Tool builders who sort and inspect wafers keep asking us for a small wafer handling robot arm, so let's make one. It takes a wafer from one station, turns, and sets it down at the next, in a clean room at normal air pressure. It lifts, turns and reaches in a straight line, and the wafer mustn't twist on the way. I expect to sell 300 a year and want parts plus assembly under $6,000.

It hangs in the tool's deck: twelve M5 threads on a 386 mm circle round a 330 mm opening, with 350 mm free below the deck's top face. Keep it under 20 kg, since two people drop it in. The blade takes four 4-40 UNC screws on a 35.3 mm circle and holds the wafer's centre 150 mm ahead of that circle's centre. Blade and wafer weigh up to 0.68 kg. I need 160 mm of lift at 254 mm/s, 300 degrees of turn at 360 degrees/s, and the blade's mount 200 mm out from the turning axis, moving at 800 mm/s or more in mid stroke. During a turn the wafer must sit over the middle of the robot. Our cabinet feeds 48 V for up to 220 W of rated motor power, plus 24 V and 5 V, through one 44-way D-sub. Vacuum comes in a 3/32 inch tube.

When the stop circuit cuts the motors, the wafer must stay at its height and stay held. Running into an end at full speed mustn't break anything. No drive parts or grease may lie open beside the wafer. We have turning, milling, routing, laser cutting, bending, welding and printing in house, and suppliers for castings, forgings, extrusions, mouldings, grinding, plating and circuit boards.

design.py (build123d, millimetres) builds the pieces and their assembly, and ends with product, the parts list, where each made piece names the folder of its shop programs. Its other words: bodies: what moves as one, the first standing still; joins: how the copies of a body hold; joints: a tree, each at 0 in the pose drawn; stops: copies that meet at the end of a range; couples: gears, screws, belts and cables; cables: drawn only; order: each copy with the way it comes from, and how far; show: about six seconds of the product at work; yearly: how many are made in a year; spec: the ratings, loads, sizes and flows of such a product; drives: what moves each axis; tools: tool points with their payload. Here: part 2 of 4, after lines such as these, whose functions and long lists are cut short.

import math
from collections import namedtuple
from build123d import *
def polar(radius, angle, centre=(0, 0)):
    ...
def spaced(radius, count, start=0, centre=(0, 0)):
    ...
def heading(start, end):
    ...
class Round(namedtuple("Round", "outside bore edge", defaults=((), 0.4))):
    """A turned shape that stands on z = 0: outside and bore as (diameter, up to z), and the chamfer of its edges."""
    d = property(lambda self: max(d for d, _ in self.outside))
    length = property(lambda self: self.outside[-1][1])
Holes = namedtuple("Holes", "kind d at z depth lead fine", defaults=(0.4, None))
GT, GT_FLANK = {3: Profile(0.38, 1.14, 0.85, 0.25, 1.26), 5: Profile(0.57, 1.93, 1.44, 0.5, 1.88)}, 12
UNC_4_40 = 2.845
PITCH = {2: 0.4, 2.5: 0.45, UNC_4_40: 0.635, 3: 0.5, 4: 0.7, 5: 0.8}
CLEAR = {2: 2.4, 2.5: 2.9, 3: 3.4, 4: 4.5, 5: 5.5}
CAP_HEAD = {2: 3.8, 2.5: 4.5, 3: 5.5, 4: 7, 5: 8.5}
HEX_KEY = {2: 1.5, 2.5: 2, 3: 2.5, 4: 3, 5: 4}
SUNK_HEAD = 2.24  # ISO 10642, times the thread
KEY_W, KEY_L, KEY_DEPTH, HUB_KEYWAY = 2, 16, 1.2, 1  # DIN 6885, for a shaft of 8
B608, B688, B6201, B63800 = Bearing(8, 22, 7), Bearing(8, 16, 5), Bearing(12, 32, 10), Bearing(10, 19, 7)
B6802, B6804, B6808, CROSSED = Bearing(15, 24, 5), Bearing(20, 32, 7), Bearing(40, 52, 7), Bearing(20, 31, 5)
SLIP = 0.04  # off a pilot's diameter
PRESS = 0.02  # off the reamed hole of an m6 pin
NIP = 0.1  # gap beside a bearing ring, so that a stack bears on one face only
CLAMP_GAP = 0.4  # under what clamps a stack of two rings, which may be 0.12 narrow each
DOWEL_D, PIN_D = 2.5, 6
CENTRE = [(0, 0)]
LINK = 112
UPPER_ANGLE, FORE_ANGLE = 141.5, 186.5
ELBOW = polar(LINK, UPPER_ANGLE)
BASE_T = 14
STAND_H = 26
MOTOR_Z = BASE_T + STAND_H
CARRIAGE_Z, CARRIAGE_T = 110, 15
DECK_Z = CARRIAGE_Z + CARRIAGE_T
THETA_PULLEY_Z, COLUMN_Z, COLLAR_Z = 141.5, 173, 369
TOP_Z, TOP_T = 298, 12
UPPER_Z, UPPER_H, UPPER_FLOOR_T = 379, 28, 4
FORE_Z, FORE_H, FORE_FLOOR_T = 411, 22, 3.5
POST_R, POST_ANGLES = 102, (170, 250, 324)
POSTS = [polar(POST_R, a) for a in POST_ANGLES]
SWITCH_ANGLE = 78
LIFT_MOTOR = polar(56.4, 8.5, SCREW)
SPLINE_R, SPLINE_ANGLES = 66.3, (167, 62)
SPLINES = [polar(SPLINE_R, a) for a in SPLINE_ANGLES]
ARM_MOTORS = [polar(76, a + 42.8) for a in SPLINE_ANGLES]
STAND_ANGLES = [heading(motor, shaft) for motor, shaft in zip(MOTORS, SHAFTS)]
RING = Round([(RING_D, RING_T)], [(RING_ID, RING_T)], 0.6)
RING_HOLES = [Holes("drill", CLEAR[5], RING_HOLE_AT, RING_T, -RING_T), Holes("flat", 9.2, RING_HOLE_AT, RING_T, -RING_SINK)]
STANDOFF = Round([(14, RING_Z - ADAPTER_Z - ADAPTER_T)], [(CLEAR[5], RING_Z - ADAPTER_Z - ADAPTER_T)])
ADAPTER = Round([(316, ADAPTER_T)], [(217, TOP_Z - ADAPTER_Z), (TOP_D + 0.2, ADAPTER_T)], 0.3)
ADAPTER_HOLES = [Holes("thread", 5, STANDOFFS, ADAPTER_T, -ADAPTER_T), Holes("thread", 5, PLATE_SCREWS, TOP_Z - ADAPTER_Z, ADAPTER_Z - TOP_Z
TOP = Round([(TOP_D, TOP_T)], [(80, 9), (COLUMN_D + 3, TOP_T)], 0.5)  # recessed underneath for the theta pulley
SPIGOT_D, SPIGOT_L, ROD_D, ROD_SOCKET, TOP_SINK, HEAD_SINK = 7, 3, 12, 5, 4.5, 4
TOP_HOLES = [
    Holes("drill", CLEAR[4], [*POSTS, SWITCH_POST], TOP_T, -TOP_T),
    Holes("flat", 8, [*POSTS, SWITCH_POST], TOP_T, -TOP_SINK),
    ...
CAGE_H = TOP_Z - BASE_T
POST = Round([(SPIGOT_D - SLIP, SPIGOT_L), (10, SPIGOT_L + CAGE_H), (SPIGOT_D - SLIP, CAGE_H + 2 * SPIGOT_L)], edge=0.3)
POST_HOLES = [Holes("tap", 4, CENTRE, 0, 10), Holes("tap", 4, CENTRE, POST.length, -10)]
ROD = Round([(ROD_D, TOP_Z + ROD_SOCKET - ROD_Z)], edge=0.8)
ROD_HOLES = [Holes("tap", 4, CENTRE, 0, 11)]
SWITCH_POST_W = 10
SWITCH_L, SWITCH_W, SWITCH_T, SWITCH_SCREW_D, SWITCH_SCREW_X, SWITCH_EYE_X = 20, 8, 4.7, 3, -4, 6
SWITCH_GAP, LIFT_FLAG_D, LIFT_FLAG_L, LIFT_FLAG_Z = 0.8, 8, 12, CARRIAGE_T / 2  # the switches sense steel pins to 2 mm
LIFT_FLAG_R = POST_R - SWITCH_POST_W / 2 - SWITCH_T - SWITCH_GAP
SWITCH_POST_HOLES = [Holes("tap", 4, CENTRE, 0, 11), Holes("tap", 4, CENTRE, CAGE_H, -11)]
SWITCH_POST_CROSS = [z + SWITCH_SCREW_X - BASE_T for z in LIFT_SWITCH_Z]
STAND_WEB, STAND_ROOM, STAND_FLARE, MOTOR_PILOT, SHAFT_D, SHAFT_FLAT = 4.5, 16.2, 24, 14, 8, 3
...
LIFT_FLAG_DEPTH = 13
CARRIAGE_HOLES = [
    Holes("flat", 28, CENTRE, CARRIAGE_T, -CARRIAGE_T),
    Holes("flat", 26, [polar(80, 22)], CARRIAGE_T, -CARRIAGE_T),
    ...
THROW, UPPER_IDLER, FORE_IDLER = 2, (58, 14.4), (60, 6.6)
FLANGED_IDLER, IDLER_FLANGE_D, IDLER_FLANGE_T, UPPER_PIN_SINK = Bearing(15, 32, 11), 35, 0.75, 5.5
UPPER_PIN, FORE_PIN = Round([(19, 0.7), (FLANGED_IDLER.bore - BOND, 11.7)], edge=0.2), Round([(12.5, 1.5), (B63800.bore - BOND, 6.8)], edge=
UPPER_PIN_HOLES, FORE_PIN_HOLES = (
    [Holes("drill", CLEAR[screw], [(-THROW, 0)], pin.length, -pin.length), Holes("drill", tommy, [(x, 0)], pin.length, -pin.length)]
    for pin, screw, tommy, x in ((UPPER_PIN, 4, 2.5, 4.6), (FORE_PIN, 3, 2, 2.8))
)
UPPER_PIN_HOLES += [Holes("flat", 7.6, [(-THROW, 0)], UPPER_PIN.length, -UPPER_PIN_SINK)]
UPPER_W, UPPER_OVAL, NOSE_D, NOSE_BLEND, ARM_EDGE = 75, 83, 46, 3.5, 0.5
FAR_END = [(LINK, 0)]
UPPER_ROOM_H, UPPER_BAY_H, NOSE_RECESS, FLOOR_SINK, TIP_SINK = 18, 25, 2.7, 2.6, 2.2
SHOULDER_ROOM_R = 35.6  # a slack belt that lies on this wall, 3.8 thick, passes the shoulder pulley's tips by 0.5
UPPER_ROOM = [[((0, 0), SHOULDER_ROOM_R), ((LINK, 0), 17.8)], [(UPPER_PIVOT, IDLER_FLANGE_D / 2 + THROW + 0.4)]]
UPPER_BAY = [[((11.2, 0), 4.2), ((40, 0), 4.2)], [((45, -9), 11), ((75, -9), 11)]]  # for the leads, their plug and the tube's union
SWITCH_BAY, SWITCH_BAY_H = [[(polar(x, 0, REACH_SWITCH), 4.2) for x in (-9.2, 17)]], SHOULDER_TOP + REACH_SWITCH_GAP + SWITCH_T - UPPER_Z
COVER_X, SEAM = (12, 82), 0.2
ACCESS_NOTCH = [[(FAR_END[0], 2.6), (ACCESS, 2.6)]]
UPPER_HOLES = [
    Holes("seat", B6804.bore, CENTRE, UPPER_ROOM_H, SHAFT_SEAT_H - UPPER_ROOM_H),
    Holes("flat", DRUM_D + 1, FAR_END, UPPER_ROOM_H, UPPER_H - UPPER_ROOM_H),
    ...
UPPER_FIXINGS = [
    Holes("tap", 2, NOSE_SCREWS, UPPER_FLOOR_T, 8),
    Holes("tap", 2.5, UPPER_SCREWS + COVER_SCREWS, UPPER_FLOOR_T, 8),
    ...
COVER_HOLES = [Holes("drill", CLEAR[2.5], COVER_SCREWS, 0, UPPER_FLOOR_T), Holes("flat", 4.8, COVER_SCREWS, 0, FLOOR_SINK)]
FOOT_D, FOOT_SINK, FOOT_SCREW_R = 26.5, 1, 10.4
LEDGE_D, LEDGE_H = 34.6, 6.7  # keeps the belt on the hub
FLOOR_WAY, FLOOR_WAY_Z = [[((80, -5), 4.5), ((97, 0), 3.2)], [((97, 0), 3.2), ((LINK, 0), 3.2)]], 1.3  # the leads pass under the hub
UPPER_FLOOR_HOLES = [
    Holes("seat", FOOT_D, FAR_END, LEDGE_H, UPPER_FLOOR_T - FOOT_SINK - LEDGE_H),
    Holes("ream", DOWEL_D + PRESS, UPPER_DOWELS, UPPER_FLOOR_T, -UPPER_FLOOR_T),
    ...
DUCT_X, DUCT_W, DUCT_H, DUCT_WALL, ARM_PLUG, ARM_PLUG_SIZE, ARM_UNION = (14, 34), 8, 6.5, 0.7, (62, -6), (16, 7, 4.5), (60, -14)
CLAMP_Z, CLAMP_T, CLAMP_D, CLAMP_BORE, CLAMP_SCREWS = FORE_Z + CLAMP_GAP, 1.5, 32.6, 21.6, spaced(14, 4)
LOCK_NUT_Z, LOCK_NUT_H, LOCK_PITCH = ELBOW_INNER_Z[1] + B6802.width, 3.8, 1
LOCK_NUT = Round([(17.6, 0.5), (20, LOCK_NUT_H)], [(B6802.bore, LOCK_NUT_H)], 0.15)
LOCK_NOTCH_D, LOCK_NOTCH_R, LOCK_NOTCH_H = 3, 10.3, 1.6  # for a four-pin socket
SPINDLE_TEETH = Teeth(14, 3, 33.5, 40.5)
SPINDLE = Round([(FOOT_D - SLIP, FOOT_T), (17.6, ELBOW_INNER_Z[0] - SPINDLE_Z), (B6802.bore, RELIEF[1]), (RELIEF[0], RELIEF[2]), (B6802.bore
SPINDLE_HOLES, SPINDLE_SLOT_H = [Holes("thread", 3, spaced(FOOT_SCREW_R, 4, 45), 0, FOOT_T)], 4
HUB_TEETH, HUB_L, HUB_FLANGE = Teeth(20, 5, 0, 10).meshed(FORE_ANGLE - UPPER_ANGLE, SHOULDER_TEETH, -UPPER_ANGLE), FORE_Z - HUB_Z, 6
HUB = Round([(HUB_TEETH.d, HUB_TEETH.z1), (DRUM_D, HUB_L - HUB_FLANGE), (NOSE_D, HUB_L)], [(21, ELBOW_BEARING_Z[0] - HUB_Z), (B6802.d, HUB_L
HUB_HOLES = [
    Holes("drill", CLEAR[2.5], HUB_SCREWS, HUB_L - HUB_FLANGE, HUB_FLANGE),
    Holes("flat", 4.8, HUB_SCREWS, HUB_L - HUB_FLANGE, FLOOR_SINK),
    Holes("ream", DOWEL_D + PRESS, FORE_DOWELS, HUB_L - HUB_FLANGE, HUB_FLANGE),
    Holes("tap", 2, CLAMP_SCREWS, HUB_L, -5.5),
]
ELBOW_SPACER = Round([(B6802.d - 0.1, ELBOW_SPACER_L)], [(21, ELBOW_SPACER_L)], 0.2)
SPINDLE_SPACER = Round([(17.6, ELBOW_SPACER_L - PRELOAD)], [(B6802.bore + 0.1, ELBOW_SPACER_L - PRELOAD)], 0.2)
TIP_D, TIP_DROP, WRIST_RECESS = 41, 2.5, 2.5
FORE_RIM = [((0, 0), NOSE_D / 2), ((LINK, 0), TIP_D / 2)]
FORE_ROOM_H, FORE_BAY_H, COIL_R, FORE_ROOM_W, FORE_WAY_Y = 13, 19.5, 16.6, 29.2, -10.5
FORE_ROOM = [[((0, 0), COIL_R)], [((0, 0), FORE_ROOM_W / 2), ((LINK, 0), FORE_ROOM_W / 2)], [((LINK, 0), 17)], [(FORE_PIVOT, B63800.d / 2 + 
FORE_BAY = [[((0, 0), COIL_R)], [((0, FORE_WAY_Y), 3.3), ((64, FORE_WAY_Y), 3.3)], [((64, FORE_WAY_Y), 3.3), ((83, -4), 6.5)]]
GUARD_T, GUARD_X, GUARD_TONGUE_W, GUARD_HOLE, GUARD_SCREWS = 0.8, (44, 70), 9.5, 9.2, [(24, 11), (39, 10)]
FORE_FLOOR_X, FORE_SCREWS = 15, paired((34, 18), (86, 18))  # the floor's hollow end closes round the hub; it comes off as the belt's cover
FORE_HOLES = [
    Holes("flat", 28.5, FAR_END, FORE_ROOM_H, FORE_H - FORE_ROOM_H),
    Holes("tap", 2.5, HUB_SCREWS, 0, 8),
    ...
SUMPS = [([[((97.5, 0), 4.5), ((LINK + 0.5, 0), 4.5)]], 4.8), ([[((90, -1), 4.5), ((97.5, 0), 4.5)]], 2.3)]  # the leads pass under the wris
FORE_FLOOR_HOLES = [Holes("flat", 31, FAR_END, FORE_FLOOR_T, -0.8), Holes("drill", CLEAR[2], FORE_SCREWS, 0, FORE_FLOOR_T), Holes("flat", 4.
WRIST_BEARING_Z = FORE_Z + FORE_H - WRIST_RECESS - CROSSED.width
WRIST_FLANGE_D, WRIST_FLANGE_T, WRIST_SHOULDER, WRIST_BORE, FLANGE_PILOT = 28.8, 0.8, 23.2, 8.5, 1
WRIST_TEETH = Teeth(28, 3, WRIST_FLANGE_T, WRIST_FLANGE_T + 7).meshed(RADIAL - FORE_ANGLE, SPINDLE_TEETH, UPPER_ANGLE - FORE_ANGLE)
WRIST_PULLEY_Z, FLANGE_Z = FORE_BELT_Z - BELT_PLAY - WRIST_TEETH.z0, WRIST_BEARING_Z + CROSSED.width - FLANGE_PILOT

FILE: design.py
WRIST_L, WRIST_COLLAR_L = FLANGE_Z - CLAMP_GAP - WRIST_PULLEY_Z, WRIST_BEARING_Z - WRIST_PULLEY_Z - WRIST_TEETH.z1
WRIST_PULLEY = Round([(WRIST_FLANGE_D, WRIST_TEETH.z0), (WRIST_TEETH.d, WRIST_TEETH.z1), (CROSSED.bore, WRIST_L)], [(WRIST_BORE, WRIST_L)], 0.2)
WRIST_COLLAR = Round([(WRIST_FLANGE_D, WRIST_FLANGE_T), (WRIST_SHOULDER, WRIST_COLLAR_L)], [(CROSSED.bore + SLIP, WRIST_COLLAR_L)], 0.2)
WRIST_SCREWS = spaced(7.4, 4, 45)
WRIST_PULLEY_HOLES = [Holes("tap", 3, WRIST_SCREWS, WRIST_L, -6)]
FLANGE = Round([(CROSSED.bore - SLIP, FLANGE_PILOT), (WRIST_SHOULDER, 1.5), (40, 4.5)], [(7, 4.5)], 0.2)
TOOL_Z = FLANGE_Z + FLANGE.length
TRIM, TRIM_HEAD, TRIM_SINK = 1.8, 6.2, 1.8  # slots turn the blade 7 degrees each way, over half a tooth, to lay it on the reach line
FLANGE_HOLES = [Holes("thread", UNC_4_40, spaced(35.3 / 2, 4), FLANGE.length, -3)]  # the blade's four 4-40 UNC screws

# ---- Bushes that keep the leads off the bores; each hangs by its collar
SLEEVE_WALL, SLEEVE_GRIP = 0.5, 0.04
REACH_SLEEVE_L, ELBOW_SLEEVE_L, WRIST_SLEEVE_L = 6, SPINDLE.length - SPINDLE_SLOT_H - 2.5, TOOL_Z - WRIST_PULLEY_Z


# ======== Sketches and features


def stepped(steps):
    """The corners (r, z) of a stepped outline, from z = 0 up."""
    starts = [0, *(z for _, z in steps)]
    return [(d / 2, z) for (d, top), start in zip(steps, starts) for z in (start, top)]


def outlines(shape):
    """The outside and the bore of a turned shape as (r, z), both from z = 0 up, with their edges chamfered."""
    outside, bore = stepped(shape.outside), stepped(shape.bore or [(0, shape.length)])
    loop, cut = outside + bore[::-1], []
    for before, here, after in zip([loop[-1], *loop], loop, [*loop[1:], loop[0]]):
        back, on = Vector(before) - Vector(here), Vector(after) - Vector(here)
        size = min(shape.edge, 0.4 * back.length, 0.4 * on.length)
        convex = here[0] > 0 and on.cross(back).Z > 0
        cut.append([tuple(Vector(here) + way.normalized() * size)[:2] for way in (back, on)] if convex else [here])
    return sum(cut[: len(outside)], []), sum(cut[len(outside) :], [])[::-1]


def half_section(shape):
    outside, bore = outlines(shape)
    return Face(Wire.make_polygon([(r, 0, z) for r, z in outside + bore[::-1]]))


def wrapped(wheels, grow=0.0):
    """The face inside a band that runs anticlockwise round circles (centre, radius); it passes those of negative radius on their inner side."""
    wheels = [(at, radius + grow) for at, radius in wheels]
    pairs = list(zip(wheels, [*wheels[1:], wheels[0]]))
    normals = [heading(a, b) - math.degrees(math.acos((ra - rb) / math.dist(a, b))) for (a, ra), (b, rb) in pairs]
    edges = []
    for k, ((a, ra), (b, rb)) in enumerate(pairs):
        sweep = (normals[k] - normals[k - 1]) % 360 - (360 if ra < 0 else 0)
        edges.append(Edge.make_three_point_arc(*(polar(ra, normals[k - 1] + sweep * t, a) for t in (0, 0.5, 1))))
        edges.append(Edge.make_line(polar(ra, normals[k], a), polar(rb, normals[k], b)))
    return Face(Wire(edges))


def level(z, face):
    return Plane.XY.offset(z) * face


def rod(at, d, z0, z1, mode=Mode.ADD):
    with Locations(*[(x, y, (z0 + z1) / 2) for x, y in at]):
        Cylinder(d / 2, abs(z1 - z0), mode=mode)


def countersink(at, d, z, way):
    """A cone of 90 degrees, d across at the face z, that points along way."""
    with Locations(*[Location((x, y, z), (0 if way > 0 else 180, 0, 0)) for x, y in at]):
        Cone(d / 2, d / 8, 3 * d / 8, align=(Align.CENTER, Align.CENTER, Align.MIN), mode=Mode.SUBTRACT)


def tap_drill(d):
    return round(round((d - PITCH[d]) / 0.05) * 0.05, 2)


def cut_holes(patterns):
    for kind, d, at, z, depth, lead, _ in patterns:
        way = math.copysign(1, depth)
        if kind == "sink":
            countersink(at, SUNK_HEAD * d, z, way)
            continue
        rod(at, d, z, z + depth, Mode.SUBTRACT)
        if kind == "tap":
            rod(at, tap_drill(d), z, z + depth + way * 2 * PITCH[d], Mode.SUBTRACT)
        if kind in ("seat", "mouth"):
            with Locations(*[Location((x, y, z), (0 if way > 0 else 180, 0, 0)) for x, y in at]):
                Cone(d / 2 + lead, d / 2 - 0.1, lead + 0.1, align=(Align.CENTER, Align.CENTER, Align.MIN), mode=Mode.SUBTRACT)


def cross_hole(d, z, x0, x1):
    with Locations(((x0 + x1) / 2, 0, z)):
        Cylinder(d / 2, abs(x1 - x0), rotation=(0, 90, 0), mode=Mode.SUBTRACT)


def block(x0, x1, width, z0, z1, mode=Mode.ADD):
    with Locations(((x0 + x1) / 2, 0, (z0 + z1) / 2)):
        Box(x1 - x0, width, z1 - z0, mode=mode)


def cut_teeth(teeth):
    form = teeth.form
    groove = wrapped([((0, 0), form.groove), ((form.depth, 0), form.groove + form.depth * math.sin(math.radians(GT_FLANK)))])
    with BuildSketch() as section:
        Circle(teeth.d / 2)
        with PolarLocations(teeth.root + form.groove, teeth.count):
            add(groove, mode=Mode.SUBTRACT)
        fillet(section.vertices().filter_by(lambda v: math.hypot(v.X, v.Y) > teeth.d / 2 - 0.01), form.tip)
    with BuildSketch(Plane.XY.offset(teeth.z0)) as waste:
        Circle(teeth.d / 2 + 1)
        add(section.sketch, rotation=teeth.start, mode=Mode.SUBTRACT)
    extrude(waste.sketch, teeth.z1 - teeth.z0, mode=Mode.SUBTRACT)


def turned(shape, holes=(), teeth=None):
    with BuildPart() as piece:
        revolve(half_section(shape), Axis.Z)
        if teeth:
            cut_teeth(teeth)
        cut_holes(holes)
    return piece.part


def stand_slots(width):
    with BuildSketch() as sketch:
        for at, angle in STAND_SLOTS:
            with Locations(at):
                SlotCenterToCenter(SLOT_TRAVEL, width, rotation=angle)
    return sketch.sketch


def stand_room():
    """Room for the pulley, flared toward +x for the belt."""
    return wrapped([((0, 0), STAND_ROOM), ((30, 0), STAND_ROOM + 30 * math.sin(math.radians(STAND_FLARE)))])


def sector(radii, arc, angle=0):
    """The part of a ring that lies within arc to each side of angle."""
    with BuildSketch() as sketch:
        with BuildLine():
            inner, outer = (CenterArc((0, 0), radius, angle - arc, 2 * arc) for radius in radii)
            Line(inner @ 0, outer @ 0)
            Line(inner @ 1, outer @ 1)
        make_face()
    return sketch.sketch


def lug_groove():
    with BuildSketch() as sketch:
        add(sector(LUG_GROOVE, LUG_GROOVE_ARC, STOP_ANGLE))
        fillet(sketch.vertices(), 2.6)
    return sketch.sketch


def stop_groove():
    with BuildSketch() as sketch:
        SlotArc(Edge.make_three_point_arc(*(polar(GROOVE_R, a) for a in (GROOVE_ENDS[0], sum(GROOVE_ENDS) / 2, GROOVE_ENDS[1]))), GROOVE_W)
    return sketch.sketch


def flag_track():
    """A shallow ring over the stop groove."""
    with BuildSketch() as sketch:
        Circle(GROOVE_R + FLAG_TRACK_W / 2)
        Circle(GROOVE_R - FLAG_TRACK_W / 2, mode=Mode.SUBTRACT)
    return sketch.sketch


def reach_flag_rim():
    return sector((GROOVE_R - REACH_FLAG_W / 2, GROOVE_R + REACH_FLAG_W / 2), REACH_FLAG_ARC, REACH_FLAG_ANGLE)


def trim_slots(width):
    with BuildSketch() as sketch:
        for screw in WRIST_SCREWS:
            with Locations(screw):
                SlotCenterToCenter(TRIM, width, rotation=heading((0, 0), screw) + 90)
    return sketch.sketch


def idler_slot(point, width, angle=0, longer=0):
    """Across a belt that runs along angle."""
    with BuildSketch() as sketch:
        with Locations(point):
            SlotCenterToCenter(IDLER_TRAVEL + longer, width, rotation=angle + 90)
    return sketch.sketch


def idler_groove(point, pin, angle=0):
    return idler_slot(point, pin.flats + 0.1, angle, math.ceil(math.sqrt(pin.shape.d**2 - pin.flats**2)))


def upper_arm_rim():
    with BuildSketch() as sketch:
        with Locations((UPPER_OVAL / 2, 0)):
            SlotCenterToCenter(UPPER_OVAL, UPPER_W)
        with Locations(*FAR_END):
            Circle(NOSE_D / 2)
        fillet(sketch.vertices().filter_by(lambda v: UPPER_OVAL + 1 < v.X < LINK + 10), NOSE_BLEND)
    return sketch.sketch


def room(outlines):
    with BuildSketch() as sketch:
        for circles in outlines:
            if len(circles) > 1:
                add(wrapped(circles))
            else:
                with Locations(circles[0][0]):
                    Circle(circles[0][1])
    return sketch.sketch


def cut_room(outlines, z0, z1):
    extrude(level(z0, room(outlines)), z1 - z0, (0, 0, 1), mode=Mode.SUBTRACT)


def stretch(rim, x0, x1=2 * LINK):
    """The part of a link's outline between x0 and x1."""
    with BuildSketch() as sketch:
        add(rim)
        with Locations(((x0 + x1) / 2, 0)):
            Rectangle(x1 - x0, LINK, mode=Mode.INTERSECT)
    return sketch.sketch


def cover_rim():
    with BuildSketch() as sketch:
        add(stretch(upper_arm_rim(), COVER_X[0] + SEAM, COVER_X[1] - SEAM))
        Circle(SHOULDER_ROOM_R, mode=Mode.SUBTRACT)
    return sketch.sketch


def upper_floor_rim():
    return stretch(upper_arm_rim(), COVER_X[1])


def fore_floor_rim():
    with BuildSketch() as sketch:
        add(stretch(wrapped(FORE_RIM), FORE_FLOOR_X + SEAM))
        Circle(NOSE_D / 2 + SEAM, mode=Mode.SUBTRACT)
    return sketch.sketch


def washer_plate(d, bore, holes, hole_d, thickness):
    with BuildPart() as plate:
        with BuildSketch():
            Circle(d / 2)
            Circle(bore / 2, mode=Mode.SUBTRACT)
            with Locations(*holes):
                Circle(hole_d / 2, mode=Mode.SUBTRACT)
        extrude(amount=thickness)
    return plate.part


# ======== Frame


def make_base_plate():
    with BuildPart() as plate:
        revolve(half_section(BASE), Axis.Z)
        extrude(stand_slots(CLEAR[3]), BASE_T, mode=Mode.SUBTRACT)
        extrude(stand_slots(SLOT_HEAD), SLOT_SINK, mode=Mode.SUBTRACT)
        cut_holes(BASE_HOLES)
    return plate.part


def make_top_plate():
    return turned(TOP, TOP_HOLES)


def make_adapter_ring():
    return turned(ADAPTER, ADAPTER_HOLES)


def make_mounting_ring():
    return turned(RING, RING_HOLES)


def make_shroud():
    with BuildPart() as shroud:
        revolve(half_section(SHROUD), Axis.Z)
        cut_holes(SHROUD_HOLES)
        with Locations(Rot(0, 0, BOARD_ANGLE)):
            block(*SHROUD_CUT, SHROUD_WINDOW_W, *SHROUD_WINDOW_Z, Mode.SUBTRACT)
        with Locations(Rot(0, 0, heading((0, 0), INLET))):
            cross_hole(SHROUD_TUBE_D, SHROUD_TUBE_Z, *SHROUD_CUT)
    return shroud.part


def make_ring_standoff():
    return turned(STANDOFF)


def make_post():
    return turned(POST, POST_HOLES)


def make_guide_rod():
    return turned(ROD, ROD_HOLES)


def make_switch_post():
    with BuildPart() as post:
        with BuildSketch():
            Rectangle(SWITCH_POST_W, SWITCH_POST_W)
        extrude(amount=CAGE_H)
        cut_holes(SWITCH_POST_HOLES)
        for z in SWITCH_POST_CROSS:
            cross_hole(SWITCH_SCREW_D, z, -SWITCH_POST_W / 2, SWITCH_POST_W / 2)
    return post.part


def make_bearing_housing():
    return turned(HOUSING, HOUSING_HOLES)


def make_bearing_retainer():
    return washer_plate(RETAINER_D, RETAINER_ID, RETAINER_HOLES, CLEAR[3], RETAINER_T)


def make_pulley_guard():
    with BuildPart() as guard:
        extrude(wrapped(PULLEY_GUARD_RIM), PULLEY_GUARD_T, (0, 0, 1))
        rod(PULLEY_GUARD_SCREWS, CLEAR[3], 0, PULLEY_GUARD_T, Mode.SUBTRACT)
    return guard.part


def make_motor_stand():
    with BuildPart() as stand:
        revolve(half_section(STAND), Axis.Z)
        extrude(stand_room(), STAND_H - STAND_WEB, (0, 0, 1), mode=Mode.SUBTRACT)
        cut_holes(STAND_HOLES)
    return stand.part


def make_interface_board():
    with BuildPart() as board:
        with BuildSketch():
            Rectangle(BOARD_L, BOARD_W, align=(Align.MIN, Align.CENTER))
            with Locations(*BOARD_HOLE_AT):
                Circle(1.6, mode=Mode.SUBTRACT)
            with Locations(*HEADER_PEGS):
                Circle(HEADER_PEG_D / 2, mode=Mode.SUBTRACT)
        extrude(amount=BOARD_T)
    return board.part


# ======== Lift and carriage


def make_lift_pulley():
    with BuildPart() as pulley:
        revolve(half_section(LIFT_PULLEY), Axis.Z)
        cut_teeth(LIFT_TEETH)
        cross_hole(SET_SCREW_D, LIFT_SET_Z, 0, 12)
        cut_holes(LIFT_PULLEY_HOLES)
    return pulley.part


def make_drip_disc():
    return turned(DRIP_DISC, DRIP_HOLES)


def make_carriage():
    with BuildPart() as carriage:
        extrude(wrapped(CARRIAGE_RIM), CARRIAGE_T, (0, 0, 1))
        extrude(level(CARRIAGE_T, lug_groove()), LUG_DEPTH, (0, 0, -1), mode=Mode.SUBTRACT)
        extrude(idler_slot(REACH_IDLER, CLEAR[4], SPLINE_ANGLES[1]), CARRIAGE_T, mode=Mode.SUBTRACT)
        extrude(idler_groove(REACH_IDLER, REACH_PIN, SPLINE_ANGLES[1]), IDLER_GROOVE, mode=Mode.SUBTRACT)
        cut_holes(CARRIAGE_HOLES)
        with Locations(Rot(0, 0, SWITCH_ANGLE)):
            cross_hole(LIFT_FLAG_D - PRESS, LIFT_FLAG_Z, LIFT_FLAG_R - LIFT_FLAG_DEPTH, LIFT_FLAG_R)
            with Locations(Location((LIFT_FLAG_R - LIFT_FLAG_DEPTH, 0, LIFT_FLAG_Z), (0, -90, 0))):
                Cone(0.48 * LIFT_FLAG_D, 0, 0.3 * LIFT_FLAG_D, align=(Align.CENTER, Align.CENTER, Align.MIN), mode=Mode.SUBTRACT)  # the drill's point
    return carriage.part


def make_stop_lug():
    with BuildPart() as lug:
        extrude(sector(LUG_FOOT, LUG_ARC), LUG_FOOT_H, (0, 0, 1))
        block(*FINGER_X, SHANK_W, LUG_FOOT_H, SHANK_H)
        block(*FINGER_X, FINGER_W, SHANK_H, LUG_H)
        fillet(lug.edges().filter_by(Axis.X).filter_by_position(Axis.Z, SHANK_H, SHANK_H).filter_by_position(Axis.Y, -FINGER_W, FINGER_W), FINGER_ROOT)
    return lug.part


def make_stop_keeper():
    """Covers the buffers and the lug's outer edge; the lug's shank stands in its window."""
    screws = [polar(KEEPER_SCREW_R, a) for a in KEEPER_ANGLES]
    with BuildPart() as keeper:
        with BuildSketch():
            add(sector(KEEPER_RADII, LUG_GROOVE_ARC))
            SlotArc(CenterArc((0, 0), KEEPER_SCREW_R, KEEPER_ANGLES[1], KEEPER_ANGLES[-2] - KEEPER_ANGLES[1]), 2 * KEEPER_EAR)
            for angle in (KEEPER_ANGLES[0], KEEPER_ANGLES[-1]):
                SlotCenterPoint(polar(KEEPER_SCREW_R - KEEPER_EAR, angle), polar(KEEPER_SCREW_R, angle), 2 * KEEPER_EAR)
            with Locations(*screws):
                Circle(CLEAR[3] / 2, mode=Mode.SUBTRACT)
            add(sector((KEEPER_RADII[0] - 1, KEEPER_WINDOW_R), KEEPER_WINDOW_ARC), mode=Mode.SUBTRACT)
        extrude(amount=KEEPER_T)
    return keeper.part


def make_nut_cap():
    return turned(NUT_CAP, NUT_CAP_HOLES)


def make_cage_strut():
    return turned(STRUT)


def make_spline_pulley():
    return turned(SPLINE_PULLEY, SPLINE_PULLEY_HOLES, SPLINE_TEETH)


def make_pulley_flange():
    return washer_plate(PULLEY_FLANGE_D, SPLINE_PILOT + 0.2, SPLINE_PULLEY_SCREWS, CLEAR[2.5], PULLEY_FLANGE_T)


def make_quill():
    return turned(QUILL, QUILL_HOLES)


def make_quill_cap():
    return turned(QUILL_CAP, QUILL_CAP_HOLES)


def make_inner_spacer():
    return turned(INNER_SPACER)


# ======== Column


def make_outer_spacer():
    return turned(OUTER_SPACER)


def make_column():
    return turned(COLUMN, COLUMN_HOLES)


def make_theta_pulley():
    return turned(THETA_PULLEY, THETA_HOLES + THETA_DOWEL_HOLES, THETA_TEETH)


def make_theta_flange():
    with BuildPart() as flange:
        with BuildSketch():
            Circle(THETA_FLANGE_R)
            add(sector((STOP_R, TAB_R), TAB_ARC, TAB_ANGLE))
            Circle(QUILL_FOOT / 2 + 0.5, mode=Mode.SUBTRACT)
            with Locations(STOP_PIN):
                Circle(PIN_D / 2 + 0.1, mode=Mode.SUBTRACT)
            with Locations(*THETA_FLANGE_SCREWS):
                Circle(CLEAR[3] / 2, mode=Mode.SUBTRACT)
        extrude(amount=THETA_FLANGE_T)
    return flange.part


def make_column_cap():
    return turned(COLUMN_CAP, COLUMN_CAP_HOLES)


def make_shoulder_pulley():
    with BuildPart() as pulley:
        revolve(half_section(SHOULDER_PULLEY), Axis.Z)
        cut_teeth(SHOULDER_TEETH)
        extrude(level(SHOULDER_TEETH.z1, flag_track()), REACH_FLAG_SINK, (0, 0, -1), mode=Mode.SUBTRACT)
        extrude(level(SHOULDER_TEETH.z1, stop_groove()), GROOVE_DEPTH, (0, 0, -1), mode=Mode.SUBTRACT)
        cut_holes(SHOULDER_HOLES)
    return pulley.part


def make_reach_flag():
    with BuildPart() as flag:
        extrude(reach_flag_rim(), REACH_FLAG_T, (0, 0, 1))
        cut_holes(REACH_FLAG_HOLES)
    return flag.part

# ======== Arm


def make_reach_shaft():
    with BuildPart() as shaft:
        revolve(half_section(REACH_SHAFT), Axis.Z)
        with BuildSketch(Plane.YZ):
            with Locations((0, REACH_L)):
                SlotOverall(2 * SHAFT_SLOT_L, WIRE_SLOT, rotation=90)
        extrude(amount=REACH_SHAFT.d, mode=Mode.SUBTRACT)
        cut_holes(REACH_SHAFT_HOLES)
    return shaft.part


def make_reach_pulley():
    with BuildPart() as pulley:
        revolve(half_section(REACH_PULLEY), Axis.Z)
        cut_teeth(REACH_TEETH)
        with BuildSketch(Plane.XY.offset(REACH_POCKET_Z)):
            Circle(REACH_POCKET[1])
            Circle(REACH_POCKET[0], mode=Mode.SUBTRACT)
        extrude(amount=REACH_TEETH.z1 - REACH_POCKET_Z, mode=Mode.SUBTRACT)
        cut_holes(REACH_PULLEY_HOLES)
    return pulley.part


def make_upper_arm():
    with BuildPart() as arm:
        extrude(upper_arm_rim(), UPPER_H)
        chamfer(arm.edges().group_by(Axis.Z)[-1], ARM_EDGE)
        block(COVER_X[0], 2 * LINK, LINK, 0, UPPER_FLOOR_T, Mode.SUBTRACT)
        cut_room(UPPER_ROOM, 0, UPPER_ROOM_H)
        cut_room(UPPER_BAY, UPPER_ROOM_H, UPPER_BAY_H)
        cut_room(SWITCH_BAY, UPPER_ROOM_H, SWITCH_BAY_H)
        cut_room(ACCESS_NOTCH, UPPER_ROOM_H, UPPER_H)
        cut_holes(UPPER_HOLES + UPPER_FIXINGS)
    return arm.part


def make_upper_arm_cover():
    with BuildPart() as cover:
        extrude(cover_rim(), UPPER_FLOOR_T)
        cut_holes(COVER_HOLES)
    return cover.part


def make_upper_arm_floor():
    with BuildPart() as floor:
        extrude(upper_floor_rim(), UPPER_FLOOR_T)
        rod(FAR_END, LEDGE_D, UPPER_FLOOR_T, LEDGE_H)
        cut_room(FLOOR_WAY, FLOOR_WAY_Z, LEDGE_H)
        cut_holes(UPPER_FLOOR_HOLES)
    return floor.part


def make_elbow_spindle():
    with BuildPart() as spindle:
        revolve(half_section(SPINDLE), Axis.Z)
        cut_teeth(SPINDLE_TEETH)
        block(-FOOT_D, 0, WIRE_SLOT, 0, SPINDLE_SLOT_H, Mode.SUBTRACT)
        cut_holes(SPINDLE_HOLES)
    return spindle.part


def make_elbow_hub():
    return turned(HUB, HUB_HOLES, HUB_TEETH)


def make_elbow_spacer():
    return turned(ELBOW_SPACER)


def make_spindle_spacer():
    return turned(SPINDLE_SPACER)


def make_clamp_ring():
    return washer_plate(CLAMP_D, CLAMP_BORE, CLAMP_SCREWS, CLEAR[2], CLAMP_T)


def make_lock_nut():
    with BuildPart() as nut:
        revolve(half_section(LOCK_NUT), Axis.Z)
        rod(spaced(LOCK_NOTCH_R, 4), LOCK_NOTCH_D, LOCK_NUT_H - LOCK_NOTCH_H, LOCK_NUT_H, Mode.SUBTRACT)
    return nut.part


def idler_pin(shape, flats, hole):
    with BuildPart() as pin:
        revolve(half_section(shape), Axis.Z)
        with GridLocations(flats + shape.d, 0, 2, 1):
            Box(shape.d, shape.d, 2 * IDLER_FLATS_H, mode=Mode.SUBTRACT)
        cut_holes([hole])
    return pin.part


def make_theta_idler_pin():
    return turned(THETA_PIN, THETA_PIN_HOLES)


def make_reach_idler_pin():
    return idler_pin(*REACH_PIN)


def make_upper_idler_pin():
    return turned(UPPER_PIN, UPPER_PIN_HOLES)


def make_fore_idler_pin():
    return turned(FORE_PIN, FORE_PIN_HOLES)


def make_forearm():
    with BuildPart() as arm:
        extrude(wrapped(FORE_RIM), FORE_H, (0, 0, 1))
        chamfer(arm.edges().group_by(Axis.Z)[-1], ARM_EDGE)
        block(FORE_FLOOR_X, 2 * LINK, LINK, 0, FORE_FLOOR_T, Mode.SUBTRACT)
        cut_room(FORE_ROOM, 0, FORE_ROOM_H)
        cut_room(FORE_BAY, FORE_ROOM_H, FORE_BAY_H)
        cut_holes(FORE_HOLES)
    return arm.part


def make_forearm_floor():
    with BuildPart() as floor:
        extrude(fore_floor_rim(), FORE_FLOOR_T, (0, 0, 1))
        rod(FAR_END, TIP_D, -TIP_DROP, 0)
        for sump, depth in SUMPS:
            cut_room(sump, FORE_FLOOR_T - depth, FORE_FLOOR_T)
        cut_holes(FORE_FLOOR_HOLES)
    return floor.part


def make_lead_guard():
    play = 0.4
    with BuildPart() as guard:
        with BuildSketch():
            Circle(COIL_R - play)
            Rectangle(GUARD_X[0], FORE_ROOM_W - 2 * play, align=(Align.MIN, Align.CENTER))
            with Locations((0, play - FORE_ROOM_W / 2)):
                Rectangle(GUARD_X[1], GUARD_TONGUE_W, align=Align.MIN)
            Circle(GUARD_HOLE / 2, mode=Mode.SUBTRACT)
            with Locations(*GUARD_SCREWS):
                Circle(CLEAR[2.5] / 2, mode=Mode.SUBTRACT)
        extrude(amount=GUARD_T)
    return guard.part


def make_wrist_pulley():
    return turned(WRIST_PULLEY, WRIST_PULLEY_HOLES, WRIST_TEETH)


def make_wrist_collar():
    return turned(WRIST_COLLAR)


def make_wrist_flange():
    with BuildPart() as flange:
        revolve(half_section(FLANGE), Axis.Z)
        extrude(trim_slots(CLEAR[3]), FLANGE.length, mode=Mode.SUBTRACT)
        extrude(level(FLANGE.length, trim_slots(TRIM_HEAD)), -TRIM_SINK, mode=Mode.SUBTRACT)
        cut_holes(FLANGE_HOLES)
    return flange.part


# ======== Bought parts


def hex_socket(across, z, depth):
    with BuildSketch(Plane.XY.offset(z)) as socket:
        RegularPolygon(across / 2, 6, major_radius=False)
    extrude(socket.sketch, -depth, mode=Mode.SUBTRACT)


def make_screw(standard, d, length):
    tip = [(0, -length), (0.38 * d, -length), (d / 2, 0.12 * d - length)]
    head, top, key, depth = {
        "ISO4762": ([(d / 2, 0), (CAP_HEAD[d] / 2, 0), (CAP_HEAD[d] / 2, 0.9 * d), (0.46 * CAP_HEAD[d], d)], d, HEX_KEY[d], 0.55 * d),
        "ISO7380": ([(d / 2, 0), (0.95 * d, 0), (0.95 * d, 0.08 * d), (0.75 * d, 0.36 * d), (0.42 * d, 0.55 * d)], 0.55 * d, 0.64 * d, 0.33 * d),
        "ISO10642": ([(d / 2, (1 - SUNK_HEAD) * d / 2), (SUNK_HEAD * d / 2, 0)], 0, 0.64 * d, 0.44 * d),
        "ISO4026": ([(d / 2, 0)], 0, d / 2, d / 2),
    }[standard]
    with BuildPart() as screw:
        revolve(Face(Wire.make_polygon([(r, 0, z) for r, z in [*tip, *head, (0, top)]])), Axis.Z)
        hex_socket(key, top, depth)
    return screw.part


def make_tube(d, bore, length, edge=0.2):
    return turned(Round([(d, length)], [(bore, length)] if bore else (), edge))


def make_pin(d, length):
    return make_tube(d, 0, length, d / 10)


def make_thin_nut(d, across, height):
    with BuildPart() as nut:
        with BuildSketch():
            RegularPolygon(across / 2, 6, major_radius=False)
            Circle(d / 2, mode=Mode.SUBTRACT)
        extrude(amount=height)
    return nut.part


def key_outline(z):
    """A key's place in the -x side of its shaft."""
    with BuildSketch(Plane.YZ.offset(KEY_DEPTH - SHAFT_D / 2)) as sketch:
        with Locations((0, z)):
            SlotOverall(KEY_L, KEY_W, rotation=90)
    return sketch.sketch


def make_key():
    with BuildPart() as key:
        extrude(key_outline(KEY_Z), -KEY_W)
    return key.part


def make_theta_buffer():
    """A length of cord, bent as it lies in its groove. Its far end is bonded to the groove's end, so that it stays when the lug moves away."""
    with BuildPart() as buffer:
        with BuildSketch(Plane.XZ):
            with Locations((LUG_MIDDLE, THETA_BUFFER_D / 2)):
                Circle(THETA_BUFFER_D / 2)
        revolve(axis=Axis.Z, revolution_arc=THETA_BUFFER_SWEEP)
    return buffer.part


def make_sleeve(bore, length, collar_d, collar_l):
    return turned(Round([(bore + SLEEVE_GRIP, length), (collar_d, length + collar_l)], [(bore - 2 * SLEEVE_WALL, length + collar_l)], 0.1))


def make_bearing(size, flange=0):
    """Inner ring with its raceway, and outer ring with the shields and the balls that run in it."""
    bore, d, width = size
    land, race, low, high = bore + 0.32 * (d - bore), bore + 0.2 * (d - bore), 0.3 * width, 0.7 * width
    inner = Round([(land, low), (race, high), (land, width)], [(bore, width)], 0.15)
    outside = [(flange, IDLER_FLANGE_T), (d, width - IDLER_FLANGE_T), (flange, width)] if flange else [(d, width)]
    outer = Round(outside, [(land + 0.4, low + 0.05), (race + 0.1, high - 0.05), (land + 0.4, width)], 0.15)
    return turned(inner), turned(outer)


def make_belt(size, wheels):
    """The belt's back, as it lies on the pulleys' tips."""
    with BuildPart() as belt:
        extrude(wrapped(wheels, GT[size.pitch].back), size.width, (0, 0, 1))
        extrude(wrapped(wheels), size.width, (0, 0, 1), mode=Mode.SUBTRACT)
    return belt.part


def back_idler(point, bearing, size):
    return point, -bearing.d / 2 - GT[size.pitch].back


def make_drive_pulley(teeth, hub_d, set_z, keyed):
    outside = [(hub_d, teeth.z0 - DRIVE_FLANGE_T), (DRIVE_FLANGE_D, teeth.z0), (teeth.d, teeth.z1), (DRIVE_FLANGE_D, DRIVE_PULLEY_H)]
    with BuildPart() as pulley:
        revolve(half_section(Round(outside, [(SHAFT_D, DRIVE_PULLEY_H)], 0.2)), Axis.Z)
        cut_teeth(teeth)
        cross_hole(SET_SCREW_D, set_z, 0, teeth.d)
        if keyed:
            block(-SHAFT_D / 2 - HUB_KEYWAY, 0, KEY_W, 0, DRIVE_PULLEY_H, Mode.SUBTRACT)
    return pulley.part


JOURNAL_Z = FOOT_Z + 2 * NIP  # the shafts end short of the bearing's face, so that their washers clamp it
HEAD_Z = TOP_Z + HEAD_SINK
SHAFT_L = HEAD_Z + B688.width - JOURNAL_Z


def make_lead_screw():
    with BuildPart() as screw:
        steps = [(SHAFT_D, BASE_T + LIFT_PULLEY.length), (12, HEAD_Z - 0.6), (10, HEAD_Z), (SHAFT_D, HEAD_Z + B688.width)]
        revolve(half_section(Round([(d, z - JOURNAL_Z) for d, z in steps], edge=0.3)), Axis.Z)
        block(SHAFT_FLAT, SHAFT_D, SHAFT_D, BASE_T + LIFT_SET_Z - 3 - JOURNAL_Z, BASE_T + LIFT_SET_Z + 2.5 - JOURNAL_Z, Mode.SUBTRACT)
        cut_holes([Holes("tap", 4, CENTRE, 0, 11)])
    return screw.part


def make_lead_nut():
    return turned(Round([(NUT_D, NUT_H)], [(12.1, NUT_H)]), NUT_HOLES)


def make_spline_shaft():
    with BuildPart() as shaft:
        steps = [(SHAFT_D, BASE_T + DRIVE_PULLEY_H), (SPLINE_D, HEAD_Z), (SHAFT_D, HEAD_Z + B688.width)]
        revolve(half_section(Round([(d, z - JOURNAL_Z) for d, z in steps], edge=0.3)), Axis.Z)
        rod(spaced(SPLINE_D / 2 + 0.4, 2, 90), 2.5, BASE_T + DRIVE_PULLEY_H - JOURNAL_Z, SHAFT_L, Mode.SUBTRACT)
        block(SHAFT_FLAT, SHAFT_D, SHAFT_D, BASE_T + DRIVE_SET_Z - 4 - JOURNAL_Z, BASE_T + DRIVE_SET_Z + 4 - JOURNAL_Z, Mode.SUBTRACT)
        extrude(key_outline(BASE_T + KEY_Z - JOURNAL_Z), -KEY_W, mode=Mode.SUBTRACT)
        cut_holes([Holes("tap", 4, CENTRE, 0, 11)])
    return shaft.part


def make_spline_nut():
    with BuildPart() as nut:
        revolve(half_section(Round([(SPLINE_NUT_D, SPLINE_NUT_L)], [(SPLINE_PILOT, 2), (SPLINE_D + 0.1, SPLINE_NUT_L - 2), (SPLINE_PILOT, SPLINE_NUT_L)], 0.3)), Axis.Z)
        rod(spaced(SPLINE_D / 2 + 0.4, 2, 90), 2.4, 3, SPLINE_NUT_L - 3)  # the two rows of balls
        cut_holes([Holes("tap", 2.5, SPLINE_PULLEY_SCREWS, z, depth) for z, depth in ((0, 8), (SPLINE_NUT_L, -8))])
    return nut.part


def make_spline_ring():
    shape = Round([(SPLINE_RING_D - SLIP, CARRIAGE_T), (48, CARRIAGE_T + 4)], [(SPLINE_NUT_D + 0.1, CARRIAGE_T + 4)], 0.3)
    return turned(shape, [Holes("drill", CLEAR[3], spaced(SPLINE_FLANGE_R, 4, 45), CARRIAGE_T, 4)])


def make_ball_bushing(length):
    with BuildPart() as bushing:
        with BuildSketch():
            Circle(21)
            Rectangle(42, 27, mode=Mode.INTERSECT)
        extrude(amount=BUSHING_FLANGE)
        rod(CENTRE, BUSHING_D - SLIP, BUSHING_FLANGE - length, 0)
        rod(CENTRE, ROD_D + 0.06, BUSHING_FLANGE - length, BUSHING_FLANGE, Mode.SUBTRACT)
        rod(spaced(BUSHING_PITCH / 2, 2), CLEAR[4], 0, BUSHING_FLANGE, Mode.SUBTRACT)
    return bushing.part


# Motors: heights above the mounting face at which their sections end.
LIFT_MOTOR_D, LIFT_FLANGE_H, LIFT_CASE_H, LIFT_BRAKE_H, LIFT_ENCODER_H, LIFT_ENCODER_D = 49, 6, 103, 135, 158, 41
ARM_MOTOR_D, GEARBOX_H, ARM_CASE_H, ARM_BELL_H, TACHO_H, TACHO_BELL_H, ARM_ENCODER_H, TACHO_D = 40, 44, 108, 114, 144, 163, 182, 38
BRUSH_ANGLES, BRUSH_W, BRUSH_H, BRUSH_R, OUTPUT_L = (-114, -48), 10, 13, (17, 25.3), 24
# An arm motor's two brush tabs, 2.8 x 0.5 (DIN 46244), by angle and height. The reach motor's point outward, clear of the carriage
TERMINALS, CASE_ANGLES = {"Blue terminal": (0, 93), "Red terminal": (27, 98)}, (-83, 25)
BRUSH_TAB, TERMINAL_D, TERMINAL_L = (3.6, 2.8, 0.5), 4.6, 11


def motor_front(d, height, bore):
    with BuildPart() as front:
        revolve(half_section(Round([(d, height)], [(SHAFT_D + 0.1, height)], 0.6)), Axis.Z)
        rod(CENTRE, MOTOR_PILOT - SLIP, -2, 0)
        rod(CENTRE, SHAFT_D + 0.1, -2, 0, Mode.SUBTRACT)
        if bore:
            rod(CENTRE, bore, 12, height, Mode.SUBTRACT)
        rod(MOTOR_SCREWS, 3, 0, 7, Mode.SUBTRACT)
    return front.part


def brush_holders(mode=Mode.ADD):
    for angle in BRUSH_ANGLES:
        with BuildSketch(Plane.YZ.rotated((0, 0, angle)).offset(BRUSH_R[0])) as holder:
            with Locations((0, LIFT_CASE_H + BRUSH_H / 2 - 2)):
                SlotOverall(BRUSH_H + 4, BRUSH_W, rotation=90)
        extrude(holder.sketch, BRUSH_R[1] - BRUSH_R[0], mode=mode)


def make_lift_motor_case():
    with BuildPart() as case:
        rod(CENTRE, LIFT_MOTOR_D, LIFT_FLANGE_H, LIFT_CASE_H)
        rod(CENTRE, 33, LIFT_FLANGE_H, LIFT_CASE_H, Mode.SUBTRACT)
        brush_holders()
    return case.part


def make_lift_brake():
    with BuildPart() as brake:
        with Locations((0, 0, LIFT_CASE_H)):
            add(turned(Round([(LIFT_MOTOR_D, 25), (34, LIFT_BRAKE_H - LIFT_CASE_H)], [(SHAFT_D + 0.1, LIFT_BRAKE_H - LIFT_CASE_H)], 1)))
        brush_holders(Mode.SUBTRACT)
    return brake.part


def encoder(d, z0, z1):
    with BuildPart() as cap:
        rod(CENTRE, d, z0, z1)
        fillet(cap.edges().sort_by(Axis.Z)[-1], 2.5)
        rod(CENTRE, 0.55 * d, z1 - 1, z1, Mode.SUBTRACT)
        rod(CENTRE, d - 8, z0, z1 - 6, Mode.SUBTRACT)
    return cap.part


def make_encoder_plug():
    with BuildPart() as plug:
        block(LIFT_ENCODER_D / 2 - 3, LIFT_ENCODER_D / 2 + 4, 15, LIFT_BRAKE_H + 3, LIFT_ENCODER_H - 5)
        rod(CENTRE, LIFT_ENCODER_D, LIFT_BRAKE_H, LIFT_ENCODER_H, Mode.SUBTRACT)
    return plug.part


def output_shaft(top):
    rod(CENTRE, SHAFT_D, -OUTPUT_L, top)
    block(SHAFT_FLAT, SHAFT_D, SHAFT_D, -OUTPUT_L, -5, Mode.SUBTRACT)


def make_lift_rotor():
    with BuildPart() as rotor:
        output_shaft(LIFT_BRAKE_H + 10)
        rod(CENTRE, 32, LIFT_FLANGE_H + 0.2, LIFT_CASE_H - 0.2)
        rod(CENTRE, 28, LIFT_BRAKE_H + 6, LIFT_BRAKE_H + 7)  # code disc
    return rotor.part


def make_gearbox_output():
    with BuildPart() as output:
        output_shaft(13)
        extrude(key_outline(KEY_Z - STAND_H), -KEY_W, mode=Mode.SUBTRACT)
        rod(CENTRE, 29, 12.2, GEARBOX_H - 0.2)  # flexspline cup
        rod(CENTRE, 26, 16, GEARBOX_H, Mode.SUBTRACT)
    return output.part


def make_arm_rotor():
    with BuildPart() as rotor:
        rod(CENTRE, 5, GEARBOX_H - 9, TACHO_BELL_H + 9)
        rod(CENTRE, 25.6, GEARBOX_H - 9, GEARBOX_H - 1)  # wave generator
        rod(CENTRE, 27, GEARBOX_H + 5.2, ARM_CASE_H - 0.2)
        rod(CENTRE, 22, ARM_BELL_H + 2, TACHO_H - 2)
        rod(CENTRE, 24, TACHO_BELL_H + 5, TACHO_BELL_H + 6)  # code disc
    return rotor.part


def motor_section(z, outside, bore):
    with BuildPart() as section:
        with Locations((0, 0, z)):
            add(turned(Round([(d, top - z) for d, top in outside], [(d, top - z) for d, top in bore], 0.4)))
    return section.part


CLAMP_ANGLE, CABLE_CLAMP_Z, CABLE_CLAMP_T = 250, TACHO_H + 4.5, 2.5
BELL_HOLE_ANGLE = CLAMP_ANGLE - STAND_ANGLES[1]


def make_tachometer_bell():
    with BuildPart() as bell:
        add(motor_section(TACHO_H, [(TACHO_D, TACHO_H + 9), (30, TACHO_BELL_H)], [(5.1, TACHO_BELL_H)]))
        with Locations(Rot(0, 0, BELL_HOLE_ANGLE)):
            cross_hole(3, CABLE_CLAMP_Z, TACHO_D / 2 - 6, TACHO_D)
    return bell.part


def make_cable_clamp(cable_at, cable_d):
    """On the tachometer's bell, with its screw along x."""
    with BuildPart() as clamp:
        with BuildSketch(Plane.XY.offset(-3.5)):
            add(wrapped([(cable_at, cable_d / 2 + 1), ((TACHO_D / 2, -3), 2)]))
            with Locations((TACHO_D / 2, 0)):
                Rectangle(2 * CABLE_CLAMP_T, 8)
            with Locations(cable_at):
                Circle(cable_d / 2, mode=Mode.SUBTRACT)
            Circle(TACHO_D / 2, mode=Mode.SUBTRACT)
        extrude(amount=7)
        cross_hole(CLEAR[3], 0, 0, TACHO_D)
    return clamp.part


def make_arm_motor_case():
    length, width, thickness = BRUSH_TAB
    with BuildPart() as case:
        add(motor_section(GEARBOX_H, [(ARM_MOTOR_D, ARM_CASE_H)], [(5.1, GEARBOX_H + 5), (28, ARM_CASE_H)]))
        with Locations(*(Location((0, 0, z), (0, 0, angle)) for angle, z in TERMINALS.values())):
            block(ARM_MOTOR_D / 2 - 1, ARM_MOTOR_D / 2 + length, width, -thickness / 2, thickness / 2)
    return case.part


def make_terminal():
    """Pushed on a brush tab, which it grips, on the +x side; its lead leaves toward +y."""
    length, width, thickness = BRUSH_TAB
    with BuildPart() as terminal:
        with Locations((ARM_MOTOR_D / 2 + TERMINAL_D / 2, 0)):
            Cylinder(TERMINAL_D / 2, TERMINAL_L, rotation=(90, 0, 0))
        chamfer(terminal.edges().filter_by(GeomType.CIRCLE), 0.6)
        block(ARM_MOTOR_D / 2 - 1, ARM_MOTOR_D / 2 + TERMINAL_D / 2, 6, -1.5, 1.5)
        rod(CENTRE, ARM_MOTOR_D, -TERMINAL_D, TERMINAL_D, Mode.SUBTRACT)
        block(0, ARM_MOTOR_D / 2 + length + NIP, width, (PRESS - thickness) / 2, (thickness - PRESS) / 2, Mode.SUBTRACT)
    return terminal.part


def make_switch():
    with BuildPart() as switch:
        block(-SWITCH_L / 2, SWITCH_L / 2, SWITCH_W, 0, SWITCH_T)
        cut_holes([Holes("drill", 3.2, [(SWITCH_SCREW_X, 0)], 0, SWITCH_T), Holes("sink", 3, [(SWITCH_SCREW_X, 0)], SWITCH_T, -1)])
    return switch.part


def studded(shape, d, length):
    with BuildPart() as piece:
        revolve(half_section(shape), Axis.Z)
        rod(CENTRE, d, -length, 0)
    return piece.part


LUG_T, VALVE_H, VACUUM_SWITCH_H, SOCKET_H, PLUG_H, FILTER_H = 3, 24, 14, 6, 17, 30


def lugged(length, width, height, pitch):
    """A small housing with a lug for an M2.5 screw at each end."""
    with BuildPart() as housing:
        with BuildSketch():
            SlotCenterToCenter(pitch, 6)
            with GridLocations(pitch, 0, 2, 1):
                Circle(CLEAR[2.5] / 2, mode=Mode.SUBTRACT)
        extrude(amount=LUG_T)
        with BuildSketch():
            RectangleRounded(length, width, 1)
        extrude(amount=height)
    return housing.part


def make_plug():
    with BuildPart() as plug:
        block(-5.5, 5.5, 8, SOCKET_H, PLUG_H)
        with Locations((0, -4.5, SOCKET_H + 4)):
            Box(4, 1.6, 8)  # latch
    return plug.part


def make_controller_socket():
    """On the board's top face, with its mouth over the edge."""
    with BuildPart() as socket:
        block(D_SUB_X - 4.3, BOARD_L, 53, 0, D_SUB_LUG)
        block(D_SUB_X - 4.3, BOARD_L, 39, 0, 11)
        block(BOARD_L - 3, BOARD_L + 0.4, 53, 0, 12.5)
        with BuildSketch(Plane.YZ.offset(BOARD_L)):
            with Locations((0, 6.25)):
                Trapezoid(38.4, 7.9, 80, rotation=180)
            fillet(vertices(), 2.4)
        extrude(amount=6.4)
        with Locations(*[(BOARD_L + 2.8, side * D_SUB_PITCH / 2, 6.25) for side in (1, -1)]):
            Cylinder(2.4, 4.8, rotation=(0, 90, 0))  # jack posts
        rod(BOARD_HOLE_AT[2:], 3.2, 0, D_SUB_LUG, Mode.SUBTRACT)
    return socket.part


def make_motor_header():
    """On the board's top face, with its mouth at x = 0."""
    length, width, height = MOTOR_HEADER
    with BuildPart() as header:
        block(-length, 0, width, 0, height)
        block(-2.4, -0.8, 1.4, height, height + 1.4)  # the latch's ramp
    return header.part


def make_motor_plug():
    length, width, height = MOTOR_PLUG
    with BuildPart() as plug:
        block(0, length, width, 0, height)
        block(1, 3, 3.4, height, height + 1.5)
        block(-4, length - 1, 3.4, height + 1.5, height + 2.5)  # latch
    return plug.part


def make_floor_clip(clip):
    """The leads run along x, and are pressed in under its free side."""
    ear = (0, clip.width / 2 + FLOOR_CLIP_EAR)
    with BuildPart() as piece:
        block(-FLOOR_CLIP_L / 2, FLOOR_CLIP_L / 2, clip.width + 2 * FLOOR_CLIP_WALL, 0, clip.height + FLOOR_CLIP_WALL)
        fillet(piece.edges().filter_by(Axis.X).group_by(Axis.Z)[-1], FLOOR_CLIP_WALL)
        with BuildSketch():
            with Locations(ear):
                Circle(FLOOR_CLIP_L / 2)
                Rectangle(FLOOR_CLIP_L, FLOOR_CLIP_EAR, align=(Align.CENTER, Align.MAX))
                Circle(CLEAR[3] / 2, mode=Mode.SUBTRACT)
        extrude(amount=FLOOR_CLIP_FOOT)
        block(-FLOOR_CLIP_L, FLOOR_CLIP_L, clip.width, 0, clip.height, Mode.SUBTRACT)
    return piece.part


TIE_W, TIE_T, BUNDLE_T = 3, 0.8, 2.4


def make_tie(radius, bundle):
    """A cable tie round a post or motor, and round the leads that lie on it toward +x."""
    wheels = [((0, 0), radius), ((radius + bundle, 0), bundle)]
    with BuildPart() as tie:
        extrude(wrapped(wheels, TIE_T), TIE_W, (0, 0, 1))
        with Locations((0, radius + 2, TIE_W / 2)):
            Box(4.5, 4, TIE_W + 1.5)
        extrude(level(-1, wrapped(wheels)), TIE_W + 2, (0, 0, 1), mode=Mode.SUBTRACT)
    return tie.part


def make_bundle_tie():
    with BuildPart() as tie:
        with BuildSketch():
            SlotOverall(20 + 2 * TIE_T, BUNDLE_T + 2 * TIE_T)
            with Locations((12, 0)):
                Rectangle(4, 4.5)
            SlotOverall(20, BUNDLE_T, mode=Mode.SUBTRACT)
        extrude(amount=TIE_W + 1)
    return tie.part


def make_lead_saddle():
    """Holds the moving end of the rolling loop; its screw stands on the origin."""
    with BuildPart() as saddle:
        block(-4.5, SADDLE_TIE_X + TIE_W / 2, 9, 0, SADDLE_T)
        block(SADDLE_TIE_X - TIE_W / 2, SADDLE_TIE_X + TIE_W / 2, 16, 0, SADDLE_T + 4)
        block(SADDLE_TIE_X - TIE_W, SADDLE_TIE_X + TIE_W, 16 - 2 * TIE_T, SADDLE_T, SADDLE_T + 4 - TIE_T, Mode.SUBTRACT)
        cut_holes([Holes("drill", CLEAR[3], CENTRE, 0, SADDLE_T), Holes("sink", 3, CENTRE, SADDLE_T, -1)])
    return saddle.part


def make_harness_clip():
    with BuildPart() as clip:
        with BuildSketch(Plane.YZ):
            SlotOverall(24, 7, rotation=90)
            with Locations((0, TOP_Z - CLIP_Z - 1.5)):
                Rectangle(14, 3)
            SlotOverall(21, 4, rotation=90, mode=Mode.SUBTRACT)
        extrude(amount=4, both=True)
    return clip.part


def make_lead_duct():
    """Its back lies on z = 0; the leads are pressed in through the slit."""
    with BuildPart() as duct:
        block(*DUCT_X, DUCT_W, -DUCT_H, 0)
        block(*DUCT_X, DUCT_W - 2 * DUCT_WALL, DUCT_WALL - DUCT_H, -DUCT_WALL, Mode.SUBTRACT)
        block(*DUCT_X, 1.2, -DUCT_H, -DUCT_WALL, Mode.SUBTRACT)
    return duct.part


def make_arm_plug():
    with BuildPart() as plug:
        Box(*ARM_PLUG_SIZE)
    return plug.part


def make_tube_union():
    with BuildPart() as union:
        Cylinder(2.25, 8)
        chamfer(union.edges().filter_by(GeomType.CIRCLE), 0.6)
        Hole(1)
    return union.part


def make_lead_plug():
    with BuildPart() as plug:
        with BuildSketch():
            RectangleRounded(6, 4.5, 0.8)
        extrude(amount=6, both=True)
        block(2, 3.8, 2, -4, 2)  # latch
    return plug.part


# ======== Places


def at(point, z, angle=0):
    return Location((*point, z), (0, 0, angle))


def under(point, z, angle=0):
    """Upside down."""
    return at(point, z, angle) * Rot(180, 0, 0)


def facing(point, z, angle):
    """With its z axis level, toward angle, and its x axis up."""
    return Location(Plane((*point, z), x_dir=(0, 0, 1), z_dir=(*polar(1, angle), 0)))


UPPER, FORE = at((0, 0), 0, UPPER_ANGLE), at(ELBOW, 0, FORE_ANGLE)
BOARD_AT = at(polar(BOARD_FROM, BOARD_ANGLE), BASE_T + BOARD_LIFT, BOARD_ANGLE)
LIFT_SWITCH = polar(POST_R - SWITCH_POST_W / 2, SWITCH_ANGLE)
SPLINE_PULLEY_AT = [at(SPLINES[0], SPLINE_NUT_Z + SPLINE_NUT_L - SPLINE_PILOT_L), under(SPLINES[1], SPLINE_NUT_Z + SPLINE_PILOT_L)]
DRIVE_PULLEY_AT = [*zip(ARM_MOTORS, STAND_ANGLES[1:]), *((spline, 0) for spline in SPLINES)]
ARM_MOTOR_AT = [at(motor, MOTOR_Z, angle) for motor, angle in zip(ARM_MOTORS, STAND_ANGLES[1:])]
LIFT_MOTOR_AT = at(LIFT_MOTOR, MOTOR_Z, STAND_ANGLES[0] + 180)
UPPER_PIN_AT, FORE_PIN_AT = UPPER * under(UPPER_IDLER, UPPER_Z + UPPER_ROOM_H), FORE * under(FORE_IDLER, FORE_Z + FORE_ROOM_H)

THETA_PIN_AT, REACH_PIN_AT = at(THETA_IDLER, DECK_Z, SPLINE_ANGLES[0]), under(REACH_IDLER, CARRIAGE_Z + IDLER_GROOVE, SPLINE_ANGLES[1])
UPPER_IDLER_AT, FORE_IDLER_AT = UPPER_PIN_AT * Pos(0, 0, UPPER_PIN.outside[0][1]), FORE_PIN_AT * Pos(0, 0, FORE_PIN.outside[0][1])
CARRIAGE_IDLER_AT = [THETA_PIN_AT * Pos(0, 0, THETA_FOOT), REACH_PIN_AT * Pos(0, 0, REACH_FOOT)]
LUG_AT, THETA_FLANGE_Z = at((0, 0), DECK_Z - LUG_DEPTH, STOP_ANGLE), THETA_PULLEY_Z - THETA_FLANGE_T
THETA_BUFFER_AT = [LUG_AT * Rot(0, 0, start) for start in (LUG_GROOVE_ARC - THETA_BUFFER_SWEEP, -LUG_GROOVE_ARC)]
HEADER_AT = {name: BOARD_AT * at((x, y), BOARD_T, angle) for name, (x, y, angle) in HEADERS.items()}
ARM_CASE_AT = [at(motor, MOTOR_Z, angle) for motor, angle in zip(ARM_MOTORS, CASE_ANGLES)]
TERMINAL_AT = {name: [case * at((0, 0), z, angle) for case in ARM_CASE_AT] for name, (angle, z) in TERMINALS.items()}
PULLEY_GUARD_Z, REACH_FLAG_Z = BASE_T + PULLEY_GUARD_LIFT, SHOULDER_TOP - REACH_FLAG_SINK
BAY_ROOF, GUARD_Z = UPPER_Z + UPPER_BAY_H, FORE_Z + FORE_ROOM_H - GUARD_T
ARM_PLUG_Z, ARM_UNION_Z = BAY_ROOF - ARM_PLUG_SIZE[2] / 2, BAY_ROOF - 3.5
TIE_ANGLES, MOTOR_TIE_ANGLES, MOTOR_TIE_Z, BUNDLE_R, ENCODER_CABLE = (150, 232), (225, 85), 172, 3.6, 5
TIED_R = TACHO_D / 2 + BUNDLE_R
POST_TIES = [(POSTS[1], TIE_ANGLES[0], z) for z in (36, 124)] + [(POSTS[2], TIE_ANGLES[1], z) for z in (52, 84, 131)]
BUNDLE_TIES = [((2.5, -100), 52), ((-15.5, -100), 88), ((-18.5, -100), 133), ((-16, -100), 177)]
CLIP_Z, CLIPS, CLIP_ANGLE = 284, [(-55, -60.2), (-75, -36.7)], 130.4
TUBE_RISE = [Vector(*FILTER, BASE_T + FILTER_H), Vector(*FILTER, 76), Vector(-16, -97, 112)]
